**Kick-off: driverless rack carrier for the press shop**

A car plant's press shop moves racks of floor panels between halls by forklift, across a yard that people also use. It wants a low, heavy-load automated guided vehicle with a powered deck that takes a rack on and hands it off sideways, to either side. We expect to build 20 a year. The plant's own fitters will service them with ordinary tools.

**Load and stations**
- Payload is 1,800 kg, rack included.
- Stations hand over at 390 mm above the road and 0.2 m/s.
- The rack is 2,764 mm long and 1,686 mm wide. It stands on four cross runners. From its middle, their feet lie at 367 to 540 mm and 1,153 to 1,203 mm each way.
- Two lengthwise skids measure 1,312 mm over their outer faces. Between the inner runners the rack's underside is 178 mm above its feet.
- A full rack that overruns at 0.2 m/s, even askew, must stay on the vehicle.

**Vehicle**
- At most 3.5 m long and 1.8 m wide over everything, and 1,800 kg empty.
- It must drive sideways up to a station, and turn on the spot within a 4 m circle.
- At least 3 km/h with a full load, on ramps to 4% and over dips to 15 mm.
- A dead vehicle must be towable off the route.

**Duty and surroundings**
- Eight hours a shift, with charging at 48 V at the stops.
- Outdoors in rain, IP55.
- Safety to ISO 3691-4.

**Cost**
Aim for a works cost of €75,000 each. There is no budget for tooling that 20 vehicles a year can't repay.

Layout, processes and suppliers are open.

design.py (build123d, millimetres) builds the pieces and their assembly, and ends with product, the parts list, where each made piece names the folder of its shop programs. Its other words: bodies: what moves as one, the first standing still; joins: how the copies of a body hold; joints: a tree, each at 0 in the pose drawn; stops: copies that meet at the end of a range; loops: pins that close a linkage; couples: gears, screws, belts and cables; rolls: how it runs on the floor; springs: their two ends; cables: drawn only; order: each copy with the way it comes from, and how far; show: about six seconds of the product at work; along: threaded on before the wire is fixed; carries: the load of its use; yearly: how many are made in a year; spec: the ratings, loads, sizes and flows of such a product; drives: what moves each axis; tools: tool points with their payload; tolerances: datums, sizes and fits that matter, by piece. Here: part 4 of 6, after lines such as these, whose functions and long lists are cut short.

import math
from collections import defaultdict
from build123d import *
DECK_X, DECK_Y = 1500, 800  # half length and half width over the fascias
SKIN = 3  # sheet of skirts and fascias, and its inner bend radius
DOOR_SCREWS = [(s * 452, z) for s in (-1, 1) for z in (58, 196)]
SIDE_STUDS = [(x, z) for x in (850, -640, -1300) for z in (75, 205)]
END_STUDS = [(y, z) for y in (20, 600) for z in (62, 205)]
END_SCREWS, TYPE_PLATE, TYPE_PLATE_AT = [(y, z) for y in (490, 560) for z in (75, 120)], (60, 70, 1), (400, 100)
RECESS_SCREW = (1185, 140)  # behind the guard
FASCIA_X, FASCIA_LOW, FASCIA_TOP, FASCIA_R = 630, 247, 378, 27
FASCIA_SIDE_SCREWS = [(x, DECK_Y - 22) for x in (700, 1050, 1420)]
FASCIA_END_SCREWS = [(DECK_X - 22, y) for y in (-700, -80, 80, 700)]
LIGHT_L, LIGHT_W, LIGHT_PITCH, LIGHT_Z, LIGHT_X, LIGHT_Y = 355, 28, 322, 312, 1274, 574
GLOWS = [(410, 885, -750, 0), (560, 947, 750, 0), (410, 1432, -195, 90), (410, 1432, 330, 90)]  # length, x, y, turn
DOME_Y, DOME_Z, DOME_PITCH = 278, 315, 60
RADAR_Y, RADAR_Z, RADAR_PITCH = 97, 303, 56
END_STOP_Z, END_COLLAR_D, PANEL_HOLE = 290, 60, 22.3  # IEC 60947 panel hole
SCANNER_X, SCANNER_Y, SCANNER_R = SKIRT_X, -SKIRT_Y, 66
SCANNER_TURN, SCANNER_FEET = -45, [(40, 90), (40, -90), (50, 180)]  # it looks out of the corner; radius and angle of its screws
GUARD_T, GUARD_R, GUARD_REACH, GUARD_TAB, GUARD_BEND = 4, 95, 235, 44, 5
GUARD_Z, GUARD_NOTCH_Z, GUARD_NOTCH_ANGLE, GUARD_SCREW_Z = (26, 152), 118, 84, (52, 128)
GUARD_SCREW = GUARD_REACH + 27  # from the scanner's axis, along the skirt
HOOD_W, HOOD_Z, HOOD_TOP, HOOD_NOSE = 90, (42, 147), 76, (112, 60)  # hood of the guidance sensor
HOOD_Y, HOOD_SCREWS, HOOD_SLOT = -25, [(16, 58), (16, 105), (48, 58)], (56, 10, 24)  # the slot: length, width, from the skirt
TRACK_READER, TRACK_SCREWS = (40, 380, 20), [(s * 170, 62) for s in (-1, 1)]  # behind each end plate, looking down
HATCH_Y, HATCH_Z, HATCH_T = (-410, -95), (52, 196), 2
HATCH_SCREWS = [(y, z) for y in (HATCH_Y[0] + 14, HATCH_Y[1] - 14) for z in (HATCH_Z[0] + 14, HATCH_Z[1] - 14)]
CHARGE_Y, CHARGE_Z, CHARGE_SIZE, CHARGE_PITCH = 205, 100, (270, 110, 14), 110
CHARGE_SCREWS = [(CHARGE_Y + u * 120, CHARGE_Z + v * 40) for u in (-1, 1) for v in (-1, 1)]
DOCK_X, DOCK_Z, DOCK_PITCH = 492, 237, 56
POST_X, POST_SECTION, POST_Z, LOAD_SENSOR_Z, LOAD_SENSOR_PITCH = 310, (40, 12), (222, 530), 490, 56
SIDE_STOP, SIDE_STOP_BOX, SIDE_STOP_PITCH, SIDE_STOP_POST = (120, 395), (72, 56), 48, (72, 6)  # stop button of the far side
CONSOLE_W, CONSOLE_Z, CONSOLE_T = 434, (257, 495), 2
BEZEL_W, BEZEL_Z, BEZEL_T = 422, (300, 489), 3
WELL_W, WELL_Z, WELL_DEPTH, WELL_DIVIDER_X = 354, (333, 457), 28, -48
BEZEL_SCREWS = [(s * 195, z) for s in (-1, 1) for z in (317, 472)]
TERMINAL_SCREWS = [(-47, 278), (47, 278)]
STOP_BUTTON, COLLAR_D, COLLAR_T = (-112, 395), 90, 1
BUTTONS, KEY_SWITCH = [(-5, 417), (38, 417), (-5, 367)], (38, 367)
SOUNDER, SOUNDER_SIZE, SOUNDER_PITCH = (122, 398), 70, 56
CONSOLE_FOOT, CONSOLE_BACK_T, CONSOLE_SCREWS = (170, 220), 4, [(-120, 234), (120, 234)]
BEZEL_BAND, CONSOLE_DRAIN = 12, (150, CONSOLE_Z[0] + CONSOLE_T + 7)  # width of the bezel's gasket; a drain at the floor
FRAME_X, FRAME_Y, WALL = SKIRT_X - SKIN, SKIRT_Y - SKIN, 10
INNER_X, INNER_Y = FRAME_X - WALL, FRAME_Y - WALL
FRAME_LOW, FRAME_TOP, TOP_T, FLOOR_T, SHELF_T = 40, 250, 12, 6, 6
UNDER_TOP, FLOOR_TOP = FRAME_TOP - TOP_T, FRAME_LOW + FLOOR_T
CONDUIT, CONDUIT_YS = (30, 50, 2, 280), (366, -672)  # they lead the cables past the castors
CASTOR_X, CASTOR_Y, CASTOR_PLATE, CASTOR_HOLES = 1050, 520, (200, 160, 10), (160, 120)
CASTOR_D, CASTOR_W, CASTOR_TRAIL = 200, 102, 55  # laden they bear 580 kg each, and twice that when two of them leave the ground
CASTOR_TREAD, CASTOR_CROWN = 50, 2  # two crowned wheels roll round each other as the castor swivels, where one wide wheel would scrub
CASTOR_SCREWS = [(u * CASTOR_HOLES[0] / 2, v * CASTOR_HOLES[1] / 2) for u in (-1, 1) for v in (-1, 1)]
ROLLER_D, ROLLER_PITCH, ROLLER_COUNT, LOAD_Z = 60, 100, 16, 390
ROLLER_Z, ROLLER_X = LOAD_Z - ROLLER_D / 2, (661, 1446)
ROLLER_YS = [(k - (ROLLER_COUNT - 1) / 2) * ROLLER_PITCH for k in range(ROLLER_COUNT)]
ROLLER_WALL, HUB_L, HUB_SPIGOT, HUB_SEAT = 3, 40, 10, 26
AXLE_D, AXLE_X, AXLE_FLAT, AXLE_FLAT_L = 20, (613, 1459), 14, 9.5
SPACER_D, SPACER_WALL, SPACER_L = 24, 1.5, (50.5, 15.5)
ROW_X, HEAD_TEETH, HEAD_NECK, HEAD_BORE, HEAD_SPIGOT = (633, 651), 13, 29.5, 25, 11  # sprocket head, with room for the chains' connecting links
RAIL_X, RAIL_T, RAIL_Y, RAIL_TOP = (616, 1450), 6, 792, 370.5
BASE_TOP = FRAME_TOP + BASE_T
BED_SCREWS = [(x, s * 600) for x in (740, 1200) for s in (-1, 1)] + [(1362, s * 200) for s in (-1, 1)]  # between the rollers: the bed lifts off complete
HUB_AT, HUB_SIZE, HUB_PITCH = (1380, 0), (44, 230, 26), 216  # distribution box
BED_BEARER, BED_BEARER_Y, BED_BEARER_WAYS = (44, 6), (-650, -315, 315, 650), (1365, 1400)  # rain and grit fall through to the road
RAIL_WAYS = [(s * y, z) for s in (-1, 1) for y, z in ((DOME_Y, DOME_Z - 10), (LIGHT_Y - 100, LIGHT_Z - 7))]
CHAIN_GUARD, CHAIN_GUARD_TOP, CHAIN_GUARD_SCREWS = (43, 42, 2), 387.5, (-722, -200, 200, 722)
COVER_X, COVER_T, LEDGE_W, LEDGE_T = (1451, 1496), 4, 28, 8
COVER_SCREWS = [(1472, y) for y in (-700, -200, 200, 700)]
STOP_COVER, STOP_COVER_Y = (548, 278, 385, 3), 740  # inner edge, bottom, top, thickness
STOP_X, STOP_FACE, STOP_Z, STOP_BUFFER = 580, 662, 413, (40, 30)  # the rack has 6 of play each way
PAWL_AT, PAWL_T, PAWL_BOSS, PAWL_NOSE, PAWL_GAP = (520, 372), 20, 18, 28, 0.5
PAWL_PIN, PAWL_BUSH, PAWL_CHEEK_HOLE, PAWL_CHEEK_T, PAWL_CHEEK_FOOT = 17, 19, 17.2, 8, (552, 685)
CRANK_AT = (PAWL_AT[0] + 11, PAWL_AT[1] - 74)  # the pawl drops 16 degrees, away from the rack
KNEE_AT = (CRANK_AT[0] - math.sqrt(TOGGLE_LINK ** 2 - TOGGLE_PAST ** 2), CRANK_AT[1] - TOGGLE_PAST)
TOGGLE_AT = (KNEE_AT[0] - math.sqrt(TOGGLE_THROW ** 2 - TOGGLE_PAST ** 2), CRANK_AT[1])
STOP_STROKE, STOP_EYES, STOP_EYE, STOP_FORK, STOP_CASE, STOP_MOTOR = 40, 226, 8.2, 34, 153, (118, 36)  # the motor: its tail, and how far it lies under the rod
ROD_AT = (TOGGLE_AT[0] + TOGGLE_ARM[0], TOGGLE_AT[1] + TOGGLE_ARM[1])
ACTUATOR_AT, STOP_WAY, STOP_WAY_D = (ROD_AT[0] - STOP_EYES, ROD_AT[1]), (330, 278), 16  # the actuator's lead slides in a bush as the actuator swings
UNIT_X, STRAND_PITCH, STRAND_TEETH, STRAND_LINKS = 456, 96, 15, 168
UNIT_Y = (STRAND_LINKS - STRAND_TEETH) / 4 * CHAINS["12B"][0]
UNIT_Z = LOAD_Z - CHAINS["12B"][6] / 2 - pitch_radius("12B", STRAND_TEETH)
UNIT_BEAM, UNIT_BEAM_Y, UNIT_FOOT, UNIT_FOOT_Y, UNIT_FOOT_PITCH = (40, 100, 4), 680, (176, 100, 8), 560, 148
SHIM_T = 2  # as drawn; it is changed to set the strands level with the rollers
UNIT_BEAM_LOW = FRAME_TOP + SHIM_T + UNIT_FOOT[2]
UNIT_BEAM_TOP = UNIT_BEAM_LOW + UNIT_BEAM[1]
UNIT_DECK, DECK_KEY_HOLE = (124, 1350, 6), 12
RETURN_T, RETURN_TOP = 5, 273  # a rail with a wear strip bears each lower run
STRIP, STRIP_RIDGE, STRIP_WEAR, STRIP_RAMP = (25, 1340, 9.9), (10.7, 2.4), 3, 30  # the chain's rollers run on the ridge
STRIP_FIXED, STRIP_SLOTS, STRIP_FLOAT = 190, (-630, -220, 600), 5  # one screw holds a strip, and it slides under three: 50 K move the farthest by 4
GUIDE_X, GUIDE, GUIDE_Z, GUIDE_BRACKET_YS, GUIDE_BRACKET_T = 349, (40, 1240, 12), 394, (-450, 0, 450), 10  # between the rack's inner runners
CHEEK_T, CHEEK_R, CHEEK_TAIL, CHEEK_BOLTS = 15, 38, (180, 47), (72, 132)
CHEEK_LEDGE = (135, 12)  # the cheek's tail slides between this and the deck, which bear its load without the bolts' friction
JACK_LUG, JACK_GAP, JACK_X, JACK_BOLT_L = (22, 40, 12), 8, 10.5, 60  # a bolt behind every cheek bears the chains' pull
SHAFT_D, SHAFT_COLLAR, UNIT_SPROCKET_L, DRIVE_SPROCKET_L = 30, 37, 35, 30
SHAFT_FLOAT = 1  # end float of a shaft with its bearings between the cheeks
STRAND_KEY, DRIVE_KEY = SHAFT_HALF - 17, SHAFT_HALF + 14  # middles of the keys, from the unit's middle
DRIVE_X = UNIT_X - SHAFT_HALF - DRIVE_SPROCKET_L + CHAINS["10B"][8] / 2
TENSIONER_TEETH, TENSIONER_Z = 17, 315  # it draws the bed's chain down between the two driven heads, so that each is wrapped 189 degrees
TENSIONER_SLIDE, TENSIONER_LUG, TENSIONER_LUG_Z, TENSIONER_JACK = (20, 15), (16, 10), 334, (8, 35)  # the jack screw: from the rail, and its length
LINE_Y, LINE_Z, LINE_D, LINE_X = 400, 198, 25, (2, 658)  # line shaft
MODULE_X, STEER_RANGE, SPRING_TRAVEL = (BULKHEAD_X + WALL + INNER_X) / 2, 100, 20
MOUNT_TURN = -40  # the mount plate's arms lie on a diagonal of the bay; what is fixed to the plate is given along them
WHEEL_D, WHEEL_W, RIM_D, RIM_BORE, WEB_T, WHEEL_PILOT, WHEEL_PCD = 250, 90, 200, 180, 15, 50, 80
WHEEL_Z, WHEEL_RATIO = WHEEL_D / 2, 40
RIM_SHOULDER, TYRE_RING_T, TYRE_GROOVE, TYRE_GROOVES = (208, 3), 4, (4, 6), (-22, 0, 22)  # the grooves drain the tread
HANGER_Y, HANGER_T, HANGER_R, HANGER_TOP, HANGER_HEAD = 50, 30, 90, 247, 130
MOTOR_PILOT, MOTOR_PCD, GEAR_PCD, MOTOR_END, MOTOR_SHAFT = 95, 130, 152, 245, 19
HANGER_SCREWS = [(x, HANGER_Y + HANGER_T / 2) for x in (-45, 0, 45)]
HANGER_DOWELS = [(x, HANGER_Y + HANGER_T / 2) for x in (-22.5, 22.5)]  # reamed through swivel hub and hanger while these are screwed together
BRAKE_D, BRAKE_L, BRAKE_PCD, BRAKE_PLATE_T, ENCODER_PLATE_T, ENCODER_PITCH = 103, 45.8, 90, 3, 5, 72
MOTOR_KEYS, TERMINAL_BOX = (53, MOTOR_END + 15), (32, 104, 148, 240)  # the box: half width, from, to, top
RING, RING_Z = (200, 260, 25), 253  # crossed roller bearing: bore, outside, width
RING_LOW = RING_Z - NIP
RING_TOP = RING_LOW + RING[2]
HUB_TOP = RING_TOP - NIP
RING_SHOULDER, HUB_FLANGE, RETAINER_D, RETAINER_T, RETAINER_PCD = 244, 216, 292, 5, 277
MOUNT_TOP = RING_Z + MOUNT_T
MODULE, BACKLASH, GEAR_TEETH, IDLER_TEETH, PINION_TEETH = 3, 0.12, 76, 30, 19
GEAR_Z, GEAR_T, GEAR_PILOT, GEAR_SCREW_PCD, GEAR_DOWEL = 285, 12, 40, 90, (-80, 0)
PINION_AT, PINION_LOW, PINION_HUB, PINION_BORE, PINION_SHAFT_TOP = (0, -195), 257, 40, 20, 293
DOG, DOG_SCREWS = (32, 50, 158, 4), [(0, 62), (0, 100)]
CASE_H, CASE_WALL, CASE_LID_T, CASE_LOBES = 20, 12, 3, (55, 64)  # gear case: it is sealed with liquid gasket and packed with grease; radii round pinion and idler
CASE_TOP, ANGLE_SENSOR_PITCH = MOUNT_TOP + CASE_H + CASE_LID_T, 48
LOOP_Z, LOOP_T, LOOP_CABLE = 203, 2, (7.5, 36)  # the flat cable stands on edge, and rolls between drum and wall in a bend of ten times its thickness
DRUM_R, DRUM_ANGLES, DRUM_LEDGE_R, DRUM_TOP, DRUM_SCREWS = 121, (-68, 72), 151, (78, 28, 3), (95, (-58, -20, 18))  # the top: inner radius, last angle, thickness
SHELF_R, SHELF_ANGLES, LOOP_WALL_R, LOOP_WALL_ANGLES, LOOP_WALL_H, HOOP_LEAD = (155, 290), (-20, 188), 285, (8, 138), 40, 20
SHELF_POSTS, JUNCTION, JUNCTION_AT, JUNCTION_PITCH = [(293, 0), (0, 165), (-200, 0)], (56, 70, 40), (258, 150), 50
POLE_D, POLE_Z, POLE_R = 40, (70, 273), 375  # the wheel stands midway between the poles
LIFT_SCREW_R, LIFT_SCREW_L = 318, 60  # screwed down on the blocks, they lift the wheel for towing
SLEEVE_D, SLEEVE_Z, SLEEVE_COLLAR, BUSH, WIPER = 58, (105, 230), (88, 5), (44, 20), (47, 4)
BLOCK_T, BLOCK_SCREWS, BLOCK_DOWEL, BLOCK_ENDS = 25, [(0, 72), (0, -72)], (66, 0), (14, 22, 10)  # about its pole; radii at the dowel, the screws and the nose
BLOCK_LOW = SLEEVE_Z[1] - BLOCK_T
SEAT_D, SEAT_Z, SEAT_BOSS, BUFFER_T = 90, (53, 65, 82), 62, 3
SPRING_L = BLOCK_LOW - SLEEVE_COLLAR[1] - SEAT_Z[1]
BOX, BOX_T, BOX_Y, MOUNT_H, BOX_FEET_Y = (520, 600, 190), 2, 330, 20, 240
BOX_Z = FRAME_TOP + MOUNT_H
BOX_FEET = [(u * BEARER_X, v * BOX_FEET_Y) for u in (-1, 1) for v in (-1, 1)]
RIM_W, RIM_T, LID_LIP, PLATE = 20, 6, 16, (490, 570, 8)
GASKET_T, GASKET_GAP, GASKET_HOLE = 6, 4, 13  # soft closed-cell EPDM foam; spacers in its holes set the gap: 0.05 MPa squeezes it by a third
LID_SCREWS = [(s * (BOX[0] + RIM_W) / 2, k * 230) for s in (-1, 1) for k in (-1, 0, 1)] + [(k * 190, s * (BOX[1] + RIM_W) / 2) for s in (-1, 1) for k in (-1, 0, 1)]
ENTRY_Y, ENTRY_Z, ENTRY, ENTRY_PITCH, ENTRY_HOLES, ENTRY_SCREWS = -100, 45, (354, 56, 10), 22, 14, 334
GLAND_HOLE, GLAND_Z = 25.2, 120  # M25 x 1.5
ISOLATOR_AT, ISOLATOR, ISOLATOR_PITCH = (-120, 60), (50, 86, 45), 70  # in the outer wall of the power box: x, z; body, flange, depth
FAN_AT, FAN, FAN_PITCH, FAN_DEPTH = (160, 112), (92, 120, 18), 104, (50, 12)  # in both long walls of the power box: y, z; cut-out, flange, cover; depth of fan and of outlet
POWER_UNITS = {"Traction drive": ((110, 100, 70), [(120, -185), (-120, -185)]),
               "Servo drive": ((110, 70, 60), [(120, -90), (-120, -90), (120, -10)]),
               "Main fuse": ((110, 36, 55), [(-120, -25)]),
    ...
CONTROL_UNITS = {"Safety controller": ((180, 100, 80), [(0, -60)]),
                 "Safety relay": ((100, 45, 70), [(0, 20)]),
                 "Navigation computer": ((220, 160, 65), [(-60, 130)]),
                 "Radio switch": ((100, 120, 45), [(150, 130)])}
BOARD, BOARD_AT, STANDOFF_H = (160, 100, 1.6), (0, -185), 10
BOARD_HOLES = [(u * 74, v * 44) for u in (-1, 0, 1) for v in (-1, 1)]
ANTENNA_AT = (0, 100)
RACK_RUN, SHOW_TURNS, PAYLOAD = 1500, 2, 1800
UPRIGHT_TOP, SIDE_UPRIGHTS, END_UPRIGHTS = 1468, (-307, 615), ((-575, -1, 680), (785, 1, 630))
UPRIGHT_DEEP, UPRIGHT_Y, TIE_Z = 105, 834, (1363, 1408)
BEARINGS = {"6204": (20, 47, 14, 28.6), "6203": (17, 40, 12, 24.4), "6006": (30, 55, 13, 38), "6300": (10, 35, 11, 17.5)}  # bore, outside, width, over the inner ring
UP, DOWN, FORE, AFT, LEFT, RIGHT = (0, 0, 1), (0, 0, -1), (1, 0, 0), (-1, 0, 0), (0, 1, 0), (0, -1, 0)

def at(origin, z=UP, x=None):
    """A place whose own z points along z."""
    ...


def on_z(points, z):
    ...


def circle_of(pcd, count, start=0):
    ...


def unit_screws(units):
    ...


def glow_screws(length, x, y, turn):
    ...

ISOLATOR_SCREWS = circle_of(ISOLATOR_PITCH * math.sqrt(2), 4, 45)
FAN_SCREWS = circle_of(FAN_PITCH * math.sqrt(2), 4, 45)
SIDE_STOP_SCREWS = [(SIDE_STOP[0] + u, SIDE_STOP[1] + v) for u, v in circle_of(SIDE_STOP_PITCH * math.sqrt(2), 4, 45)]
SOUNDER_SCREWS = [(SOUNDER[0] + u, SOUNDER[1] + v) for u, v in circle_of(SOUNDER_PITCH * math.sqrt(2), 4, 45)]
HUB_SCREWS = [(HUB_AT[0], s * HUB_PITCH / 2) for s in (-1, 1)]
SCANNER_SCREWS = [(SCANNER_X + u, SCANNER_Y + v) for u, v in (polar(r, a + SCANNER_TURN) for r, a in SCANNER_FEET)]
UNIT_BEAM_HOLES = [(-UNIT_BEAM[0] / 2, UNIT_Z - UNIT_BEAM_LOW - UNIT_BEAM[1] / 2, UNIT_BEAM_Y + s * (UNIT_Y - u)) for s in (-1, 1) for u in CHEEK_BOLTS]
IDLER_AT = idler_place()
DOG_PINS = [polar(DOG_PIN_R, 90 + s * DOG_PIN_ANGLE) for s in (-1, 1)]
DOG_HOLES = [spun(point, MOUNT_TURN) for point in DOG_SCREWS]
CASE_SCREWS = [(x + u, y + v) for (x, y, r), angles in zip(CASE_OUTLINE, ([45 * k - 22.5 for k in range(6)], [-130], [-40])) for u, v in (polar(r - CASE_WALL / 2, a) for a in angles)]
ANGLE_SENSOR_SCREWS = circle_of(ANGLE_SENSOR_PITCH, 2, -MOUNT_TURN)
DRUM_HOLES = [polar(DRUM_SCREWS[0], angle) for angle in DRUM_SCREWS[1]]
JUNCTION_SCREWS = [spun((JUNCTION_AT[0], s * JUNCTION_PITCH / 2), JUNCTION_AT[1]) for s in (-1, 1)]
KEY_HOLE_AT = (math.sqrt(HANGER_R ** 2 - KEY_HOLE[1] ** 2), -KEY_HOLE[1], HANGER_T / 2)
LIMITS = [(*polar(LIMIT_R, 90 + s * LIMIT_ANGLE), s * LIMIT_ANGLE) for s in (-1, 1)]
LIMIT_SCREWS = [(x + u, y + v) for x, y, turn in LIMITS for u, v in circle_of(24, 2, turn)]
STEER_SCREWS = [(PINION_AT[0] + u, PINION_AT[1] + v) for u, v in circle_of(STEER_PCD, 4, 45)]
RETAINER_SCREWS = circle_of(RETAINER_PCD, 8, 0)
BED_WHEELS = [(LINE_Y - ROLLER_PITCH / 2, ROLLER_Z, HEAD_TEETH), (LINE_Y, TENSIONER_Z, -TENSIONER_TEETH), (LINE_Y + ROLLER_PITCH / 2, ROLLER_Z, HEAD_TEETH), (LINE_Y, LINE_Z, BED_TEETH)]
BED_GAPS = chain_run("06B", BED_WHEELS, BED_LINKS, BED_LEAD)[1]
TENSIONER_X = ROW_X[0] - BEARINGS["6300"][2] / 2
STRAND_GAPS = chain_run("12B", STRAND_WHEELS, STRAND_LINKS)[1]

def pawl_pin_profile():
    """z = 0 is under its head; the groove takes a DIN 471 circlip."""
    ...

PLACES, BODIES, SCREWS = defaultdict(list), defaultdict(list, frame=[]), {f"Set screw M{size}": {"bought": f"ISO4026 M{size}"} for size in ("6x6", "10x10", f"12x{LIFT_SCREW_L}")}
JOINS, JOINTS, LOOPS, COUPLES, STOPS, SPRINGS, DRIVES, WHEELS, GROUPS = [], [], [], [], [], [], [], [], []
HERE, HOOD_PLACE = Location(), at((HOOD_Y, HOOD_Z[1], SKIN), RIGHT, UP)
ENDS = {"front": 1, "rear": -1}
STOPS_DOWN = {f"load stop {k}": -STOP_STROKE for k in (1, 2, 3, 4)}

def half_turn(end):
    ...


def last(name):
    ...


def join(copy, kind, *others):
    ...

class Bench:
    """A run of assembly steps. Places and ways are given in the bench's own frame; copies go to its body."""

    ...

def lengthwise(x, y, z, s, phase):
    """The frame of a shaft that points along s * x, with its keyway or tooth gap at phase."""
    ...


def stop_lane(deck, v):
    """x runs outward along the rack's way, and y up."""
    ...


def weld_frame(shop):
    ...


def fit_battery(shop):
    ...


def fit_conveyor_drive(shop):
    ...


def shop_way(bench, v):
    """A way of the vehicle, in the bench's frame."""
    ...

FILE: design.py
def fit_wear_strip(b):
    b.put("Wear strip", HERE, UP, 12)
    b.screws(5, 12, UP, [(0, STRIP_FIXED, STRIP[2] - STRIP_WEAR)], "Countersunk screw")
    b.several("Shoulder screw", [Pos(0, y) for y in STRIP_SLOTS], UP, 20)


def fit_chain_unit(shop, end):
    s, half, lug_y = ENDS[end], UNIT_BEAM[0] / 2, UNIT_Y - CHEEK_TAIL[0] - JACK_GAP - JACK_LUG[2] / 2
    b, corners = shop.aside(Pos(s * UNIT_X, 0, 0)), [(u, v) for u in (-1, 1) for v in (-1, 1)]
    beam = b.put("Chain beam", at((0, -UNIT_BEAM_Y, UNIT_BEAM_TOP - UNIT_BEAM[1] / 2), LEFT, AFT))
    for *_, y in UNIT_BEAM_HOLES:
        b.put("Crush tube", at((-half, y - UNIT_BEAM_Y, UNIT_Z), FORE), FORE, 50, weld=[beam])
    b.several("Chain foot", [Pos(0, v * UNIT_FOOT_Y, FRAME_TOP + SHIM_T) for v in (-1, 1)], DOWN, 20, weld=[beam])
    for u in (-1, 1):
        b.put("Return rail", at((0, 0, RETURN_TOP - RETURN_T * (u > 0)), (0, 0, u), (u, 0, 0)), (u, 0, 0), 80, weld=[beam])
    deck = b.put("Chain deck", Pos(0, 0, UNIT_BEAM_TOP), UP, 20, weld=[beam])
    for u, v in corners:  # a ledge is set from the deck by a gauge, and welded from below
        b.put("Cheek ledge", Pos(u * (half + CHEEK_T / 2), v * (UNIT_BEAM_Y - CHEEK_LEDGE[0] / 2), UNIT_Z - CHEEK_TAIL[1] / 2 - CHEEK_LEDGE[1]), (u, 0, 0), 80, weld=[beam])
        b.put("Jack lug", at((u * half, v * lug_y + u * JACK_LUG[2] / 2, 0), (0, -u, 0), (u, 0, 0)), (u, 0, 0), 80, weld=[beam, deck])
    inward = b.moved(Rot(0, 0, 90 + 90 * s))
    brackets = inward.several("Guide bracket", [at((0, y + GUIDE_BRACKET_T / 2, 0), RIGHT) for y in GUIDE_BRACKET_YS], FORE, 60, weld=[beam, deck])
    inward.put("Rack guide", Pos(UNIT_X - GUIDE_X, 0, GUIDE_Z), UP, 20, weld=brackets)
    for u in (-1, 1):  # after painting
        fit_wear_strip(b.moved(Pos(u * STRAND_PITCH / 2, 0, RETURN_TOP) * Rot(0, 0, 180)))
        fit_wear_strip(b.moved(Pos(u * STRAND_PITCH / 2, 0, UNIT_BEAM_TOP + UNIT_DECK[2])))
    sprockets = {}
    for v, name in ((-1, "tail"), (1, "head")):
        body = b.joint(f"{end} {name} shaft", "hinge", "frame", (0, v * UNIT_Y, UNIT_Z), FORE)
        shaft = b.aside(lengthwise(0, v * UNIT_Y, UNIT_Z, -s, STRAND_GAPS[v > 0]), body)
        spindle = shaft.put(f"{name.title()} shaft")
        for u in (-1, 1):
            side = shaft.moved(at((0, 0, 0), (0, 0, u)))
            _, inner = side.unit({"Bearing 6006 outer": "frame", "Bearing 6006 inner": body}, Pos(0, 0, half - SHAFT_FLOAT / 2), UP, 100)
            join(inner, "press", spindle)
            Bench(b.place, "frame", shaft.steps).put("Bearing cheek", at((-s * u * half, v * UNIT_Y, UNIT_Z), (-s * u, 0, 0), (0, -v, 0)), (-s * u, 0, 0), 100)
            side.key(8, SHAFT_D, STRAND_KEY)
            sprockets[name, u] = side.put("Strand sprocket", Pos(0, 0, STRAND_PITCH / 2), UP, 80)
            side.set_screw(SHAFT_D, (STRAND_PITCH + UNIT_SPROCKET_L) / 2)
        if v > 0:
            shaft.key(8, SHAFT_D, DRIVE_KEY)
            driven = shaft.put("Drive sprocket", at((0, 0, UNIT_X - DRIVE_X), DOWN), UP, 40)
            shaft.set_screw(SHAFT_D, UNIT_X - DRIVE_X - DRIVE_SPROCKET_L / 2)
        b.fit(shaft, "chain shaft", (0, v, 0), 130)
        bolts, face = [(v * (UNIT_Y - u), UNIT_Z) for u in CHEEK_BOLTS], half + CHEEK_T
        b.several("Washer M12", [at((s * face, *p), (s, 0, 0)) for p in bolts], (s, 0, 0), 40)
        b.screws(12, 90, (s, 0, 0), [(s * (face + 2.5), *p) for p in bolts])
        b.several("Washer M12", [at((-s * face, *p), (-s, 0, 0)) for p in bolts], (-s, 0, 0), 40)
        b.several("Nut M12", [at((-s * (face + 2.5), *p), (-s, 0, 0)) for p in bolts], (-s, 0, 0), 40)
    for u, v in corners:
        x = u * (half + JACK_X)
        b.put("Thin nut M8", at((x, v * (lug_y - JACK_LUG[2] / 2), UNIT_Z), (0, -v, 0)), (u, 0, 0), 100)
        b.put("Jack bolt", at((x, v * (UNIT_Y - CHEEK_TAIL[0] - JACK_BOLT_L), UNIT_Z), (0, -v, 0)), path=[(0, -v * 26, 0), (u * 150, 0, 0)])
    shop.several("Foot shim", [Pos(s * UNIT_X, v * UNIT_FOOT_Y, FRAME_TOP) for v in (-1, 1)], UP, 200)
    shop.fit(b, "chain unit", UP, 200)
    shop.screws(10, 20, UP, [(s * UNIT_X + u * UNIT_FOOT_PITCH / 2, v * UNIT_FOOT_Y, UNIT_BEAM_LOW) for u in (-1, 1) for v in (-1, 1)])
    strands = [shop.wind("Strand chain", at((s * (UNIT_X - u * STRAND_PITCH / 2), 0, 0), FORE)) for u in (-1, 1)]
    chain = shop.wind("Drive chain", at((s * DRIVE_X, 0, 0), FORE))
    COUPLES.append({"follows": f"{end} head shaft", "drive": "conveyor", "between": [driven, f"Limiter sprocket-{1 + (s < 0)}"], "belt": chain})
    for u, strand in zip((-1, 1), strands):
        COUPLES.append({"follows": f"{end} tail shaft", "drive": f"{end} head shaft", "between": [sprockets["tail", u], sprockets["head", u]], "belt": strand})


def fit_castors(shop):
    axle = (-CASTOR_TRAIL, 0, CASTOR_D / 2)
    for end, s in ENDS.items():
        for side, v in (("left", 1), ("right", -1)):
            b = shop.moved(Pos(s * CASTOR_X, v * CASTOR_Y))
            fork = b.joint(f"{end} {side} castor", "hinge", "frame", (0, 0, UNDER_TOP - 25))
            parts = [b.copy("Castor plate"), b.copy("Castor fork", HERE, fork)]
            for k, way in enumerate((LEFT, RIGHT)):
                half = b.moved(at(axle, way))
                wheel = half.joint(f"{end} {side} castor wheel {k + 1}", "hinge", fork, (0, 0, (CASTOR_W - CASTOR_TREAD) / 2), (0, 0, way[1]))
                parts.append(half.copy("Castor wheel", HERE, wheel))
                WHEELS.append([wheel, parts[-1]])
            b.step(parts, DOWN, 220)
            for x, y in CASTOR_SCREWS:  # each is brought up from below, beside the wheels, then inward under its hole
                b.screws(12, 25, DOWN, [(x, y, UNDER_TOP - CASTOR_PLATE[2])], path=[(0, 0, -30), (0, y / 2, 0), (0, 0, -230)])

def build_traction(swivel, end):
    """Motor, brake and encoder on one side of the hanger, the wheel gear and its wheel on the other."""
    face = HANGER_Y + HANGER_T
    side = swivel.moved(at((0, face, WHEEL_Z), RIGHT))
    side.put("Hanger")
    b = swivel.moved(at((0, 0, WHEEL_Z), LEFT))
    wheel, rotor = (b.joint(f"{end} {name}", "hinge", swivel.body, axis=(0, 0, ENDS[end])) for name in ("wheel", "rotor"))
    _, output, sun = b.unit({"Wheel gear": None, "Wheel gear output": wheel, "Wheel gear input": rotor}, HERE, DOWN, 40)
    b.screws(10, 40, UP, on_z(circle_of(GEAR_PCD, 4), face))
    motor = b.aside()
    parts = motor.unit({"Traction motor": None, "Traction rotor": rotor})
    for z in MOTOR_KEYS:
        motor.moved(body=rotor).key(6, MOTOR_SHAFT, z)
    motor.unit({"Brake": None, "Brake seal": None, "Brake disc": rotor}, Pos(0, 0, MOTOR_END), UP, 80)
    tail = MOTOR_END + BRAKE_L + ENCODER_PLATE_T
    motor.put("Encoder plate", Pos(0, 0, tail - ENCODER_PLATE_T), UP, 40)
    motor.screws(5, 60, UP, on_z(circle_of(BRAKE_PCD, 3, 90), tail))
    hub = motor.copy("Encoder hub", Pos(0, 0, tail + 0.5), rotor)
    motor.step([motor.copy("Encoder", Pos(0, 0, tail)), hub], UP, 40)
    join(hub, "clamp", parts[1])
    motor.screws(4, 8, UP, on_z(circle_of(ENCODER_PITCH, 2), tail + 3))
    b.fit(motor, "traction motor", UP, 60)
    join(sun, "clamp", parts[1])
    side.put("Set screw M10x10", at((KEY_HOLE_AT[0] - 1, *KEY_HOLE_AT[1:]), FORE), FORE, 15)
    b.screws(8, 25, UP, on_z(circle_of(MOTOR_PCD, 4, 45), face + 12))
    rim = b.aside(body=wheel)
    hub = rim.put("Wheel hub")
    tyre = rim.put("Tyre", HERE, DOWN, 100, press=[hub])
    b.fit(rim, "wheel", DOWN, 100)
    side = b.moved(Pos(0, 0, -WHEEL_W / 2 - TYRE_RING_T), wheel)
    side.put("Tyre ring", HERE, DOWN, 100)
    side.screws(10, 35, DOWN, on_z(circle_of(WHEEL_PCD, 6), 0))
    COUPLES.append({"follows": rotor, "drive": wheel, "ratio": WHEEL_RATIO, "between": [sun, output], "unit": True})
    DRIVES.append({"joint": wheel, "by": parts, "rated": 170, "peak": 340, "speed": 480, "brake": True})
    WHEELS.append([wheel, tyre])
    swivel.several("Dowel 8x24", [Pos(x, y, HANGER_TOP - 12) for x, y in HANGER_DOWELS], UP, 20, press=[last("Hanger")])
    drum, start, under = swivel.aside(), Rot(0, 0, DRUM_ANGLES[0]), HANGER_TOP - DRUM_TOP[2]
    top = drum.put("Drum top", Pos(0, 0, under))
    wall = drum.put("Drum wall", Pos(0, 0, LOOP_Z) * start, DOWN, 20, weld=[top])
    drum.put("Drum ledge", Pos(0, 0, LOOP_Z - LOOP_T), DOWN, 20, weld=[wall])
    drum.put("Swivel hub", Pos(0, 0, HANGER_TOP), UP, 40)
    drum.screws(6, 12, DOWN, on_z(DRUM_HOLES, under), "Button screw")
    swivel.fit(drum, "swivel hub", UP, 80)
    swivel.screws(12, 35, UP, on_z(HANGER_SCREWS, HUB_TOP - 13))


def mesh_phase(a, teeth_a, phase_a, b, teeth_b):
    line = math.degrees(math.atan2(b[1] - a[1], b[0] - a[0]))
    return line + 180 + 180 / teeth_b - (phase_a - line) * teeth_a / teeth_b


def fit_loop_shelf(b):
    b.several("Shelf post", [Pos(x, y, LOOP_Z) for x, y in SHELF_POSTS], DOWN, 15)
    tray, under = b.aside(), LOOP_Z - LOOP_T
    shelf = tray.put("Loop shelf", Pos(0, 0, under))
    tray.put("Loop wall", Pos(0, 0, LOOP_Z) * Rot(0, 0, LOOP_WALL_ANGLES[0]), UP, 20, weld=[shelf])
    tray.put("Loop junction", Rot(0, 0, JUNCTION_AT[1]) * Pos(JUNCTION_AT[0], 0, LOOP_Z), UP, 20)
    tray.screws(5, 10, DOWN, on_z(JUNCTION_SCREWS, under), "Button screw")
    b.fit(tray, "loop shelf", DOWN, 60)
    b.screws(6, 12, DOWN, on_z(SHELF_POSTS, under), "Button screw")


def fit_gear_case(b):
    b.put("Gear case", Pos(0, 0, MOUNT_TOP), UP, 30)
    lid = b.aside(Pos(0, 0, CASE_TOP))
    lid.put("Gear case lid", Pos(0, 0, -CASE_LID_T))
    lid.put("Angle sensor", Rot(0, 0, -MOUNT_TURN), UP, 20)
    lid.screws(4, 10, UP, on_z(ANGLE_SENSOR_SCREWS, 3), "Button screw")
    lid.several("Nut M4", [at((*point, -CASE_LID_T), DOWN) for point in ANGLE_SENSOR_SCREWS], DOWN, 10)
    b.fit(lid, "gear case lid", UP, 30)
    b.screws(4, 30, UP, on_z(CASE_SCREWS, CASE_TOP), "Countersunk screw")


def fit_pole(b, sprung, plate):
    """b: about the pole, with x pointing away from the wheel."""
    b.put("Guide pole", Pos(0, 0, POLE_Z[0]), DOWN, 30)
    b.screws(16, 35, UP, [(0, 0, MOUNT_TOP)])
    b.put(f"Set screw M12x{LIFT_SCREW_L}", Pos(LIFT_SCREW_R - POLE_R, 0, RING_Z + LIFT_SCREW_L), UP, 40)
    b.put("Thin nut M12", Pos(LIFT_SCREW_R - POLE_R, 0, MOUNT_TOP), UP, 40)
    guide = b.aside(body="frame")
    chassis = guide.put("Chassis block", Pos(0, 0, BLOCK_LOW))
    sleeve = guide.put("Guide sleeve", Pos(0, 0, SLEEVE_Z[0]), DOWN, 30, press=[chassis])
    for z, way in zip(SLEEVE_Z, (UP, DOWN)):
        mouth = guide.moved(at((0, 0, z), way))
        mouth.put("Bush", Pos(0, 0, WIPER[1]), DOWN, 50, press=[sleeve])  # as sold, the split bush is over the size of its H7 seat; it is drawn as pressed in
        mouth.put("Wiper", HERE, DOWN, 10, press=[sleeve])
    upper = guide.put("Buffer ring", Pos(0, 0, SLEEVE_Z[1]), UP, 10, glue=[sleeve])
    b.fit(guide, "chassis block", DOWN, 180)
    spring = b.put("Suspension spring", Pos(0, 0, SEAT_Z[1]), DOWN, 150)
    SPRINGS.append({"copy": spring, "from": [sprung, b.point((0, 0, SEAT_Z[1]))], "to": ["frame", b.point((0, 0, SEAT_Z[1] + SPRING_L))]})
    foot = b.aside()
    seat = foot.put("Spring seat", Pos(0, 0, SEAT_Z[0]))
    lower = foot.put("Buffer ring", Pos(0, 0, SEAT_Z[2]), UP, 10, glue=[seat])
    b.fit(foot, "spring seat", DOWN, 40)
    b.screws(16, 45, DOWN, [(0, 0, SEAT_Z[0])])
    return [{"joint": sprung, "at": -SPRING_TRAVEL, "between": [plate, upper]}, {"joint": sprung, "at": SPRING_TRAVEL, "between": [lower, sleeve]}]


def fit_wheel_module(shop, end):
    bay, square = shop.moved(half_turn(end) * Pos(MODULE_X, 0, 0) * Rot(0, 0, MOUNT_TURN)), Rot(0, 0, -MOUNT_TURN)
    sprung = bay.joint(f"{end} suspension", "slide", "frame", (0, 0, BLOCK_LOW), range=[-SPRING_TRAVEL, SPRING_TRAVEL])
    steered = bay.joint(f"{end} steering", "hinge", sprung, (0, 0, RING_Z + RING[2] / 2), range=[-STEER_RANGE, STEER_RANGE])
    idling = bay.joint(f"{end} idler", "hinge", sprung, (*IDLER_AT, GEAR_Z))
    driving = bay.joint(f"{end} pinion", "hinge", sprung, (*PINION_AT, GEAR_Z))
    idler_phase = mesh_phase((0, 0), GEAR_TEETH, -MOUNT_TURN, IDLER_AT, IDLER_TEETH)
    pinion_turn = Rot(0, 0, mesh_phase(IDLER_AT, IDLER_TEETH, idler_phase, PINION_AT, PINION_TEETH))

    b = bay.aside(body=sprung)
    plate = b.put("Mount plate", Pos(0, 0, RING_Z))
    pin = b.put("Idler pin", Pos(*IDLER_AT, MOUNT_TOP), UP, 20, press=[plate])
    for x, y in DOG_PINS:
        b.put("Dowel 12x40", Pos(x, y, MOUNT_TOP - 22), UP, 25, press=[plate])
    b.unit({"Slewing ring outer": None, "Slewing ring inner": steered}, Pos(0, 0, RING_LOW), DOWN, 40)
    b.put("Bearing retainer", Pos(0, 0, RING_LOW - RETAINER_T), DOWN, 20)
    b.screws(6, 16, DOWN, on_z(RETAINER_SCREWS, RING_LOW - RETAINER_T))
    keyed = b.aside(Pos(*PINION_AT, RING_Z))
    motor = [keyed.copy("Steering motor", Rot(0, 0, 90)), keyed.copy("Steering motor output", pinion_turn, driving)]
    keyed.step(motor)
    keyed.moved(pinion_turn, driving).key(6, PINION_BORE, 20)
    b.fit(keyed, "steering motor", DOWN, 50)
    b.screws(6, 35, UP, on_z(STEER_SCREWS, MOUNT_TOP - 7))
    shaft = b.moved(Pos(*PINION_AT) * pinion_turn, driving)
    pinion = shaft.put("Steering pinion", Pos(0, 0, PINION_LOW), UP, 50)
    shaft.put("Large washer M8", Pos(0, 0, PINION_SHAFT_TOP + 0.5), UP, 10)
    shaft.screws(8, 16, UP, [(0, 0, PINION_SHAFT_TOP + 2.5)], "Button screw")
    fit_loop_shelf(b)
    swivel = b.aside(square, steered)
    build_traction(swivel, end)
    b.fit(swivel, "swivel", DOWN, 100)
    top = b.moved(square, steered)
    top.put("Dowel 8x24", Pos(*GEAR_DOWEL, HUB_TOP - 12), UP, 20, press=[last("Swivel hub")])
    gear = top.put("Steering gear", Pos(0, 0, RING_TOP), UP, 40)
    top.screws(8, 25, UP, on_z(circle_of(GEAR_SCREW_PCD, 6), GEAR_Z + GEAR_T - 9))
    top.put("Angle magnet", Pos(0, 0, GEAR_Z + GEAR_T), UP, 20)
    top.put("Steering dog", Pos(0, 0, GEAR_Z + GEAR_T) * Rot(0, 0, MOUNT_TURN), UP, 20)
    top.screws(6, 16, UP, on_z(DOG_HOLES, GEAR_Z + GEAR_T + DOG[3]), "Countersunk screw")
    wheel = b.aside(Pos(*IDLER_AT, GEAR_Z), idling)
    idler = wheel.put("Idler gear", Rot(0, 0, idler_phase))
    outer, _ = wheel.unit({"Bearing 6203 outer": None, "Bearing 6203 inner": sprung}, HERE, DOWN, 20)
    join(outer, "press", idler)
    b.fit(wheel, "idler", UP, 30)
    b.put("Circlip", Pos(*IDLER_AT, GEAR_Z + BEARINGS["6203"][2] + 0.05), UP, 10, snap=[pin])
    b.several("Limit switch", [Pos(x, y, MOUNT_TOP) * Rot(0, 0, turn) for x, y, turn in LIMITS], UP, 20)
    b.screws(4, 12, UP, on_z(LIMIT_SCREWS, MOUNT_TOP + 5))
    fit_gear_case(b)
    poles = [Rot(0, 0, turn) * Pos(POLE_R, 0) for turn in (180, 0)]
    stops = [fit_pole(b.moved(place), sprung, plate) for place in poles]
    pad = f"Module pad-{1 + 2 * (end == 'rear')}"
    bay.put("Dowel 12x40", poles[0] * Pos(*BLOCK_DOWEL, BLOCK_LOW - 20), UP, 100, press=[pad])  # one block has a dowel; the other finds its place by its pole
    bay.fit(b, "wheel module", UP, 300)
    for place in poles:
        bay.moved(place).screws(16, 45, UP, on_z(BLOCK_SCREWS, SLEEVE_Z[1]))
    STOPS.extend(stops[0])
    COUPLES.append({"follows": idling, "drive": steered, "ratio": -GEAR_TEETH / IDLER_TEETH, "between": [idler, gear]})
    COUPLES.append({"follows": driving, "drive": idling, "ratio": -IDLER_TEETH / PINION_TEETH, "between": [pinion, idler]})
    DRIVES.append({"joint": steered, "by": motor, "rated": 150, "peak": 240, "speed": 45})


def fit_box(shop, end, shell, plate, units):
    bay = shop.moved(half_turn(end) * Pos(0, BOX_Y, BOX_Z))
    bay.several("Rubber mount", [Pos(x, y, -MOUNT_H) for x, y in BOX_FEET], UP, 15)
    b = bay.aside()
    box = b.put(shell)
    b.put("Box rim", Pos(0, 0, BOX[2]), UP, 20, weld=[box])
    for s in (-1, 1):
        wall = b.moved(at((s * BOX[0] / 2, ENTRY_Y, ENTRY_Z), (s, 0, 0)))
        wall.put("Cable entry plate", HERE, UP, 20)
        wall.screws(5, 20, UP, on_z(circle_of(ENTRY_SCREWS, 2), ENTRY[2]), "Button screw")
        wall.several("Nut M5", [at((*point, -BOX_T), DOWN) for point in circle_of(ENTRY_SCREWS, 2)], DOWN, 15)
    bay.fit(b, "box", UP, 50)
    top = BOX_T + PLATE[2]
    b = bay.aside()
    b.put(plate, Pos(0, 0, BOX_T))
    for name, (_, places) in units.items():
        b.several(name, [Pos(x, y, top) for x, y in places], UP, 90)
    b.screws(5, 10, UP, on_z(unit_screws(units), top + 4))
    if units is CONTROL_UNITS:
        card = b.moved(Pos(*BOARD_AT, top))
        card.several("Standoff", [Pos(x, y) for x, y in BOARD_HOLES], UP, 10)
        card.put("Output board", Pos(0, 0, STANDOFF_H), UP, 20)
        card.screws(3, 6, UP, on_z(BOARD_HOLES, STANDOFF_H + BOARD[2]))
    bay.fit(b, "mounting plate", UP, 220)
    bay.several("Nut M8", [Pos(x, y, top) for x, y in BOX_FEET], UP, 220)
    for s in (-1, 1):
        wall = bay.moved(at((0, s * (BOX[1] / 2 - BOX_T), GLAND_Z), (0, -s, 0)))
        wall.put("Box gland", path=[(0, 0, 30), shop_way(wall, (0, 0, 120))])
        wall.put("Gland nut", at((0, 0, -BOX_T), DOWN), path=[(0, 0, -10), (400, 0, 0)])
    if units is POWER_UNITS:
        switch = bay.moved(at((ISOLATOR_AT[0], BOX[1] / 2, ISOLATOR_AT[1]), LEFT))
        switch.put("Isolator", HERE, UP, 60)
        switch.screws(5, 20, UP, on_z(ISOLATOR_SCREWS, 10), "Button screw")
        switch.several("Nut M5", [at((*point, -BOX_T), DOWN) for point in ISOLATOR_SCREWS], DOWN, 15)
        for s, name in ((1, "Filter fan"), (-1, "Outlet filter")):
            wall = bay.moved(at((s * BOX[0] / 2, *FAN_AT), (s, 0, 0)))
            wall.put(name, path=[(0, 0, 80), shop_way(wall, (0, 0, 200))])
            wall.screws(5, 16, UP, on_z(FAN_SCREWS, 5), "Button screw")
            wall.several("Nut M5", [at((*point, -BOX_T), DOWN) for point in FAN_SCREWS], DOWN, 15)
    top = BOX[2] + RIM_T + GASKET_GAP + BOX_T
    bay.put("Lid gasket", Pos(0, 0, top - BOX_T - GASKET_T), UP, 20)
    bay.several("Gasket spacer", [Pos(x, y, BOX[2] + RIM_T) for x, y in LID_SCREWS], UP, 20)
    b = bay.aside(Pos(0, 0, top))
    b.put("Box lid", Rot(0, 180, 0))
    b.put("Antenna", Pos(*ANTENNA_AT), UP, 20)
    b.put("Antenna nut", at((*ANTENNA_AT, -BOX_T), DOWN), DOWN, 20)
    bay.fit(b, "lid", UP, 30)
    bay.screws(6, 12, UP, on_z(LID_SCREWS, top), "Button screw")


def fit_panel_device(panel, name, point, thick, collar=None, contacts="Contact block"):
    """panel: its z points out, and is 0 on the outer face."""
    if collar:
        panel.put(collar, Pos(*point), UP, 10)
    panel.put(name, Pos(*point, COLLAR_T if collar else 0), UP, 20)
    panel.put(contacts, Pos(*point, -thick), DOWN, 20)


def fit_console(shop):
    front = BEZEL_T + GASKET_GAP - DECK_Y
    b = shop.aside()
    shell = b.put("Console shell", at((0, front, 0), LEFT, AFT))
    face = b.moved(at((0, front, 0), RIGHT))
    face.weld_nuts(5, shell, on_z(BEZEL_SCREWS, -CONSOLE_T))
    b.put("Console back", at((0, CONSOLE_BACK_T - INNER_Y, 0), RIGHT), LEFT, 20, weld=[shell])
    face.put("Terminal strip", at((0, TERMINAL_SCREWS[0][1], -CONSOLE_T), DOWN), path=[(0, 0, -5), (0, 110, 0), (0, 0, 80)])
    face.screws(5, 10, UP, on_z(TERMINAL_SCREWS, 0), "Button screw")
    b.put("Cable gland", at((0, CONSOLE_BACK_T - INNER_Y, BOX_Z + GLAND_Z), LEFT), LEFT, 20)
    b.put("Drain plug", at((CONSOLE_DRAIN[0], CONSOLE_BACK_T - INNER_Y, CONSOLE_DRAIN[1]), LEFT), LEFT, 20)
    face.put("Bezel gasket", HERE, UP, 20)
    face.several("Gasket spacer", [Pos(*point) for point in BEZEL_SCREWS], UP, 20)
    lid = face.aside(Pos(0, 0, GASKET_GAP))
    bezel = lid.put("Console bezel")
    well = lid.put("Console well", Pos(0, 0, -WELL_DEPTH), DOWN, 20, weld=[bezel])
    panel = lid.moved(Pos(0, 0, CONSOLE_T - WELL_DEPTH))
    panel.put("Console divider", at((WELL_DIVIDER_X, 0, 0), FORE), UP, 40, weld=[well])
    panel.weld_nuts(4, well, on_z(SOUNDER_SCREWS, -CONSOLE_T))
    fit_panel_device(panel, "Stop button", STOP_BUTTON, CONSOLE_T, "Stop collar")
    fit_panel_device(panel, "Key switch", KEY_SWITCH, CONSOLE_T)
    for point in BUTTONS:
        fit_panel_device(panel, "Push button", point, CONSOLE_T)
    panel.put("Sounder", Pos(*SOUNDER), UP, 40)
    panel.screws(4, 10, UP, on_z(SOUNDER_SCREWS, 4), "Button screw")
    face.fit(lid, "control panel", UP, 90)
    face.screws(5, 16, UP, on_z(BEZEL_SCREWS, GASKET_GAP + BEZEL_T), "Button screw")
    shop.fit(b, "control box", UP, 60)
    shop.screws(8, 12, LEFT, [(x, CONSOLE_BACK_T - INNER_Y, z) for x, z in CONSOLE_SCREWS])


def fit_side_stop(shop):
    post = shop.moved(at((SIDE_STOP[0], INNER_Y, SIDE_STOP[1]), LEFT))
    post.put("Stop box", HERE, UP, 20)
    shop.screws(5, 16, RIGHT, [(x, INNER_Y - SIDE_STOP_POST[1], z) for x, z in SIDE_STOP_SCREWS], "Button screw")
    post.put("Stop button", Pos(0, 0, SIDE_STOP_BOX[1]), UP, 20)


def fit_skirt(face, name, studs):
    """face: its z points out, and is 0 on the frame."""
    b = face.aside()
    skirt = b.put(name)
    for point in studs:
        b.put("Weld stud", at((*point, 0), DOWN), DOWN, 10, weld=[skirt])
    if name == "Front skirt":
        hood = b.moved(HOOD_PLACE)
        cheeks = hood.several("Hood cheek", [at((0, y, 0), RIGHT) for y in (HOOD_W / 2, SKIN - HOOD_W / 2)], FORE, 20, weld=[skirt])
        hood.put("Hood top", Pos(HOOD_TOP / 2, 0), DOWN, 20, weld=[skirt, *cheeks])
    face.fit(b, "skirt", UP, 60)
    face.several("Nut M6", [at((*point, -WALL), DOWN) for point in studs], DOWN, 15)


def fit_skirts(shop, end):
    b = shop.moved(half_turn(end))
    side, nose = b.moved(at((0, -FRAME_Y, 0), RIGHT)), b.moved(at((FRAME_X, 0, 0), FORE))
    fit_skirt(side, "Scanner skirt", [p for p in SIDE_STUDS if p[0] > 0])
    side.screws(6, 12, UP, on_z([RECESS_SCREW], SKIN), "Button screw")
    fit_skirt(side, "Corner skirt", [p for p in SIDE_STUDS if p[0] < 0])
    fit_skirt(nose, f"{end.title()} skirt", END_STUDS)
    side.put("Centre skirt", HERE, UP, 120)
    side.several("Door washer", [Pos(*p, SKIN) for p in DOOR_SCREWS], UP, 10)
    side.screws(8, 16, UP, on_z(DOOR_SCREWS, SKIN + 2), "Button screw")
    for s in (-1, 1):
        dock = side.moved(Pos(s * DOCK_X, DOCK_Z))
        dock.unit({"Docking sensor": None, "Docking sensor hood": None}, HERE, UP, 80)
        dock.screws(5, 16, UP, [(u * DOCK_PITCH / 2, -4, 6) for u in (-1, 1)], "Button screw")
        post = side.moved(Pos(s * POST_X, LOAD_SENSOR_Z, -WALL))
        for name, face in (("Reflector", post), ("Load sensor", post.moved(at((0, 0, -POST_SECTION[1]), DOWN, (s, 0, 0))))):
            face.put(name, HERE, UP, 15)
            face.screws(4, 10, UP, on_z(circle_of(LOAD_SENSOR_PITCH, 2, 90), 5), "Button screw")
    b.put("Track reader", Pos(INNER_X, 0, 0), DOWN, 60)
    nose.screws(6, 12, DOWN, on_z(TRACK_SCREWS, -WALL - 5), path=[(0, 0, -50), (0, -70, 0)])
    corner = b.moved(Pos(SCANNER_X, SCANNER_Y))
    corner.unit({"Scanner": None, "Scanner ring": None, "Scanner cap": None}, Rot(0, 0, SCANNER_TURN), UP, 220)
    b.screws(5, 16, DOWN, on_z(SCANNER_SCREWS, FRAME_LOW))
    corner.put("Scanner guard", HERE, (0.7071, -0.7071, 0), 250)
    side.screws(6, 16, UP, [(SCANNER_X - GUARD_SCREW, z, SKIN + GUARD_T) for z in GUARD_SCREW_Z], "Button screw")
    nose.screws(6, 16, UP, [(SCANNER_Y + GUARD_SCREW, z, SKIN + GUARD_T) for z in GUARD_SCREW_Z], "Button screw")
    if end == "front":
        nose.put("Service hatch", HERE, UP, 20)
        nose.screws(5, 10, UP, on_z(HATCH_SCREWS, HATCH_T), "Button screw")
        hood = nose.moved(HOOD_PLACE)
        hood.put("Guidance sensor", HERE, FORE, 120)
        for s in (-1, 1):
            hood.screws(4, 10, (0, s, 0), [(x, s * HOOD_W / 2, HOOD_Z[1] - z) for x, z in HOOD_SCREWS], "Button screw")
        nose.unit({"Charging block": None, "Charging pads": None}, Pos(CHARGE_Y, CHARGE_Z, SKIN), UP, 40)
        nose.screws(6, 25, UP, on_z(CHARGE_SCREWS, SKIN + CHARGE_SIZE[2]), "Button screw")
        nose.screws(4, 10, UP, on_z(END_SCREWS, SKIN), "Button screw")
        nose.put("Type plate", Pos(*TYPE_PLATE_AT, SKIN), UP, 10, glue=[last("Front skirt")])


def fit_light(face, u):
    b = face.moved(Pos(u, LIGHT_Z))
    b.put("Light strip", HERE, UP, 20)
    b.screws(3, 8, UP, on_z(circle_of(LIGHT_PITCH, 2), 5), "Button screw")


def fit_pawl_pin(deck, v, point):
    b = deck.moved(at((STOP_X - PAWL_T / 2 - PAWL_GAP - PAWL_CHEEK_T, v * point[0], point[1]), FORE))
    pin = b.put("Pawl pin", HERE, DOWN, 50)
    b.put("Circlip", Pos(0, 0, pawl_pin_profile()[4][1] + 0.05), UP, 10, snap=[pin])


def fit_load_stop(deck, v, top_plate):
    k, lane, half = len(PLACES["Stop pawl"]) + 1, stop_lane(deck, v), PAWL_T / 2
    pawl = lane.joint(f"stop pawl {k}", "hinge", "frame", (*PAWL_AT, 0))
    toggle = lane.joint(f"stop toggle {k}", "hinge", "frame", (*TOGGLE_AT, 0))
    link = lane.joint(f"stop link {k}", "hinge", toggle, (*KNEE_AT, 0))
    case = lane.joint(f"stop actuator {k}", "hinge", "frame", (*ACTUATOR_AT, 0))
    rod = lane.joint(f"load stop {k}", "slide", case, (*ROD_AT, 0), FORE, range=[-STOP_STROKE, 0])
    b = lane.aside(body=pawl)
    hook = b.put("Stop pawl", Pos(0, 0, -half))
    b.several("Pawl bush", [Pos(*point, -half) for point in (PAWL_AT, CRANK_AT)], UP, 25, press=[hook])
    b.put("Stop buffer", at((STOP_FACE + STOP_BUFFER[1], STOP_Z, 0), AFT), AFT, 25)
    lane.fit(b, "pawl", LEFT, 120)
    fit_pawl_pin(deck, v, PAWL_AT)
    b = lane.aside(body=toggle)
    lever = b.put("Toggle lever", Pos(0, 0, -half))
    b.several("Pawl bush", [Pos(*point, -half) for point in (TOGGLE_AT, KNEE_AT)], UP, 25, press=[lever])
    lane.fit(b, "toggle", LEFT, 120)
    fit_pawl_pin(deck, v, TOGGLE_AT)
    knee, crank = Vector(KNEE_AT), Vector(CRANK_AT)
    for way in (UP, DOWN):
        lane.moved(at((knee + crank) / 2, way, tuple(crank - knee)), link).put("Toggle link", Pos(0, 0, half + PAWL_GAP), UP, 15)
    for point in (KNEE_AT, CRANK_AT):
        fit_pawl_pin(deck.moved(body=link), v, point)
    parts = lane.unit({"Stop actuator": case, "Stop actuator rod": rod}, Pos(*ACTUATOR_AT), LEFT, 120)
    for body, (y, z) in ((case, ACTUATOR_AT), (rod, ROD_AT)):
        eye = deck.moved(at((STOP_X, v * y, z), AFT), body)
        eye.screws(8, 45, DOWN, [(0, 0, -STOP_FORK / 2)], "Button screw")
        eye.put("Nut M8", Pos(0, 0, STOP_FORK / 2), UP, 15)
    LOOPS.extend({"between": pair, "at": lane.point((*point, 0)), "axis": lane.way(UP)} for pair, point in (([rod, toggle], ROD_AT), ([link, pawl], CRANK_AT)))
    STOPS.append({"joint": rod, "at": 0, "between": [lever, top_plate]})
    DRIVES.append({"joint": rod, "by": parts, "rated": 1500, "peak": 1800, "speed": 6})


def fit_tensioner(b, end):
    """b: in the bed's frame. Gives the sprocket's joint and its copy."""
    s = ENDS[end]
    axis = Bench(lengthwise(0, LINE_Y, TENSIONER_Z, s, BED_GAPS[1] + 180), steps=b.steps)
    wheel = axis.joint(f"{end} tensioner", "hinge", "frame", (0, 0, ROW_X[0]), (0, 0, s))
    b.put("Tensioner slide", at((RAIL_X[0], s * LINE_Y, TENSIONER_Z), AFT), AFT, 80)
    axis.put("Tensioner spacer", Pos(0, 0, RAIL_X[0] + RAIL_T), shop_way(axis, UP), 100)
    sprocket, _ = axis.unit({"Tensioner sprocket": wheel, "Tensioner ring": None}, Pos(0, 0, TENSIONER_X), shop_way(axis, UP), 100)
    axis.put("Tensioner bolt", Pos(0, 0, TENSIONER_X + BEARINGS["6300"][2]), path=[(0, 0, 40), shop_way(axis, (0, 0, 100))])
    b.screws(6, TENSIONER_JACK[1], UP, [(RAIL_X[0] - TENSIONER_JACK[0], s * LINE_Y, TENSIONER_Z + TENSIONER_SLIDE[0] / 2 + TENSIONER_JACK[1])])
    return wheel, sprocket

def fit_bed(shop, end):
    deck = shop.moved(half_turn(end))
    b = deck.aside()
    base = b.put("Bed base", Pos(0, 0, FRAME_TOP))
    rails = [b.put(name, at((x, 0, 0), FORE), UP, 20, weld=[base]) for name, x in zip(("Inner rail", "Outer rail"), RAIL_X)]
    bearers = [b.put("Bed bearer", at((0, y + BED_BEARER[1] / 2, 0), RIGHT), UP, 130, weld=[base, *rails]) for y in BED_BEARER_Y]
    b.put("Cover ledge", Pos(0, 0, RAIL_TOP - LEDGE_T), UP, 20, weld=rails[1:])
    b.several("Stop cover", [at((0, s * STOP_COVER_Y + STOP_COVER[3] / 2, 0), RIGHT) for s in (-1, 1)], AFT, 20, weld=rails[:1])
    b.put("Tensioner lug", Pos(RAIL_X[0], ENDS[end] * LINE_Y, TENSIONER_LUG_Z), UP, 60, weld=rails[:1])
    b.several("Cable bush", [at((RAIL_X[1] + RAIL_T, y, z), FORE) for y, z in RAIL_WAYS], FORE, 60, press=rails[1:])
    b.several("Rail bush", [at((RAIL_X[0], s * STOP_WAY[0], STOP_WAY[1]), AFT) for s in (-1, 1)], AFT, 80, press=rails[:1])
    for bearer, y in zip(bearers, BED_BEARER_Y):
        ways = BED_BEARER_WAYS[y != BED_BEARER_Y[1]:]  # the trunk cable has a way of its own
        b.several("Cable bush", [at((x, y + BED_BEARER[1] / 2, BASE_TOP + BED_BEARER[0] / 2), LEFT) for x in ways], path=[(0, 20, 0), (0, 0, 100)], press=[bearer])
    for s, name in ((-1, "Long fascia"), (1, "Short fascia")):
        trim = b.aside()
        trim.put(name)
        fit_light(trim.moved(at((0, s * DECK_Y, 0), (0, s, 0), (-s, 0, 0))), -s * LIGHT_X)
        if s < 0:
            nose = trim.moved(at((DECK_X, 0, 0), FORE))
            fit_panel_device(nose, "Stop button", (0, END_STOP_Z), SKIN, "End collar", "Sealed contact block")
            for v in (-1, 1):
                fit_light(nose, v * LIGHT_Y)
                for sensor, y, z, pitch in (("Ultrasonic sensor", DOME_Y, DOME_Z, DOME_PITCH), ("Radar sensor", RADAR_Y, RADAR_Z, RADAR_PITCH)):
                    nose.put(sensor, Pos(v * y, z), UP, 20)
                    nose.screws(4, 10, DOWN, [(v * y, z + u * pitch / 2, -SKIN) for u in (-1, 1)], "Button screw")
        b.fit(trim, "fascia", (0.7071, s * 0.7071, 0), 90)
    b.screws(6, 10, DOWN, on_z([(x, s * y) for x, y in FASCIA_SIDE_SCREWS for s in (-1, 1)] + FASCIA_END_SCREWS, FASCIA_LOW), "Button screw")
    for glow in GLOWS:
        length, x, y, turn = glow
        strip, caps = b.unit({f"Glow strip {length}": None, f"Glow caps {length}": None}, Pos(x, y, FRAME_TOP) * Rot(0, 0, turn) * Rot(180, 0, 0), DOWN, 20)
        join(caps, "glue", strip)  # sealed as sold
        b.screws(4, 10, DOWN, on_z(glow_screws(*glow), FRAME_TOP - 5), "Button screw")
    b.put("Distribution box", Pos(*HUB_AT, BASE_TOP), UP, 150)
    b.screws(4, 10, UP, on_z(HUB_SCREWS, BASE_TOP + 5))
    tensioner, sprocket = fit_tensioner(b, end)
    driven = fit_rollers(Bench(steps=b.steps), end)
    b.put("Chain guard", HERE, UP, 60)
    b.screws(6, 8, AFT, [(RAIL_X[0] - CHAIN_GUARD[2], y, ROLLER_Z - 5) for y in CHAIN_GUARD_SCREWS], "Button screw")
    b.put("Rail cover", Pos(0, 0, RAIL_TOP), UP, 30)
    b.screws(6, 12, UP, on_z(COVER_SCREWS, RAIL_TOP + COVER_T), "Button screw")
    deck.fit(b, "bed", UP, 200)
    deck.screws(10, 16, UP, on_z(BED_SCREWS, BASE_TOP))
    chain, driver = shop.wind("Bed chain", at((ENDS[end] * ROW_X[0], 0, 0), FORE)), f"Bed sprocket-{1 + (end == 'rear')}"
    for roller, head in driven:
        COUPLES.append({"follows": roller, "drive": "conveyor", "between": [head, driver], "belt": chain})
    COUPLES.append({"follows": tensioner, "drive": "conveyor", "between": [sprocket, driver], "belt": chain, "crossed": True})


def fit_rollers(shop, end):
    """Gives the two rollers that the line shaft drives, with their sprocket heads."""
    s, wide, length = ENDS[end], BEARINGS["6204"][2], ROLLER_X[1] - ROLLER_X[0]
    names, heads = [f"{end} roller {k + 1}" for k in range(ROLLER_COUNT)], []
    first = ROLLER_YS.index(BED_WHEELS[0][0])
    driven = (first, first + 1)
    for k, (name, y) in enumerate(zip(names, ROLLER_YS)):
        shop.joint(name, "hinge", "frame", (s * ROLLER_X[0], y, ROLLER_Z), FORE)
        b = shop.aside(lengthwise(s * ROLLER_X[0], y, ROLLER_Z, s, 90 + k % 2 * 180 / HEAD_TEETH), name)
        shell, faces = b.put("Roller tube", Pos(0, 0, HUB_L)), (b, b.moved(at((0, 0, length), DOWN)))
        hubs = [face.put("Roller hub", HERE, DOWN, 20, weld=[shell]) for face in faces]
        axle = Bench(at((0, y, ROLLER_Z), (s, 0, 0)), "frame", b.steps)
        for face, hub in zip(faces, hubs):  # after plating
            if k in driven and hub == hubs[1]:  # the second bearing shuts it in
                axle.put("Drive axle", Pos(0, 0, AXLE_X[0]), UP, 860)
            outer, _ = face.unit({"Bearing 6204 outer": None, "Bearing 6204 inner": "frame"}, Pos(0, 0, HUB_SEAT - wide), DOWN, 45)
            join(outer, "press", hub)
        heads.append(b.put("Sprocket head", HERE, DOWN, 65, press=hubs[:1]))
        if k not in driven:
            axle.put("Roller axle", Pos(0, 0, AXLE_X[0]), UP, 860)
        axle.put("Long spacer", Pos(0, 0, AXLE_X[0] + AXLE_FLAT_L), DOWN, 60)
        axle.put("Short spacer", Pos(0, 0, AXLE_X[1] - AXLE_FLAT_L - SPACER_L[1]), UP, 30)
        shop.fit(b, "roller", UP, 70)
    for k in [*range(first - 1, -1, -1), *range(first + 1, ROLLER_COUNT - 1)]:
        odd = k % 2
        chain = shop.wind("Roller chain", at((s * ROW_X[1 - odd], ROLLER_YS[k + odd], ROLLER_Z), (1 - 2 * odd, 0, 0), (0, 1 - 2 * odd, 0)))
        follower, driver = (k, k + 1) if k < first else (k + 1, k)
        COUPLES.append({"follows": names[follower], "drive": names[driver], "between": [heads[follower], heads[driver]], "belt": chain})
    return [(names[k], heads[k]) for k in driven]


def load_rack(shop):
    b = shop.moved(body="rack")
    b.joint("rack", "slide", "frame", (0, 0, LOAD_Z), LEFT, range=[-RACK_RUN, RACK_RUN], loose=True, after=STOPS_DOWN)
    parts = [b.copy(name) for name in ("Rack frame", "Rack guards", "Rack ties", "Panel stack")]
    for x, (face, way, y) in zip(SIDE_UPRIGHTS, END_UPRIGHTS):
        parts += [b.copy("Rack upright", Pos(x, s * (UPRIGHT_Y - UPRIGHT_DEEP)) * Rot(0, 0, s * 90)) for s in (-1, 1)]
        parts += [b.copy("Rack upright", Pos(face, v * y) * Rot(0, 0, 90 - 90 * way)) for v in ((-1, 0, 1) if way > 0 else (-1, 1))]
    b.step(parts, UP, 200)


def build_vehicle():
    shop = Bench()
    weld_frame(shop)
    fit_conveyor_drive(shop)
    fit_castors(shop)
    for end in ENDS:
        fit_wheel_module(shop, end)
    fit_battery(shop)
    fit_console(shop)
    fit_side_stop(shop)
    for k, end in enumerate(ENDS):
        fit_skirts(shop, end)
        for v in (-1, 1):
            fit_load_stop(shop.moved(half_turn(end)), v, f"Top plate-{k + 1}")
    fit_box(shop, "front", "Power box", "Power plate", POWER_UNITS)
    fit_box(shop, "rear", "Controller box", "Control plate", CONTROL_UNITS)
    for end in ENDS:
        fit_bed(shop, end)
    for end in ENDS:
        fit_chain_unit(shop, end)
    load_rack(shop)
    return shop.steps


ORDER = build_vehicle()


def copies(name, piece):
    return [place * piece for place in PLACES[name]]


# ================================================================ wiring
CABLES = []
ORANGE, RED, BLUE, SIGNAL = "orange rubber", "red rubber", "blue rubber", "black rubber"
PLATE_TOP, ENTRY_LEVEL, LINK_LEVEL = BOX_Z + BOX_T + PLATE[2], BOX_Z + ENTRY_Z, BOX_Z + GLAND_Z
INSIDE_LANE, OUTSIDE_LANE, UNDER_LEVEL, BAY_LEVEL, BED_LEVEL = 208, 318, 228, UNDER_TOP - CONDUIT[1] / 2, BASE_TOP + BED_BEARER[0] / 2
FEED_LANE, FEED_LEVEL = 296, 256  # the controllers' 24 V link hangs in a drip loop between the boxes
FLOOR_LEVEL, BUNDLE_LEVEL = FLOOR_TOP + 3, FLOOR_TOP + 16  # leads that cross the line shaft lie on the floor plate under it, singly or in a bundle
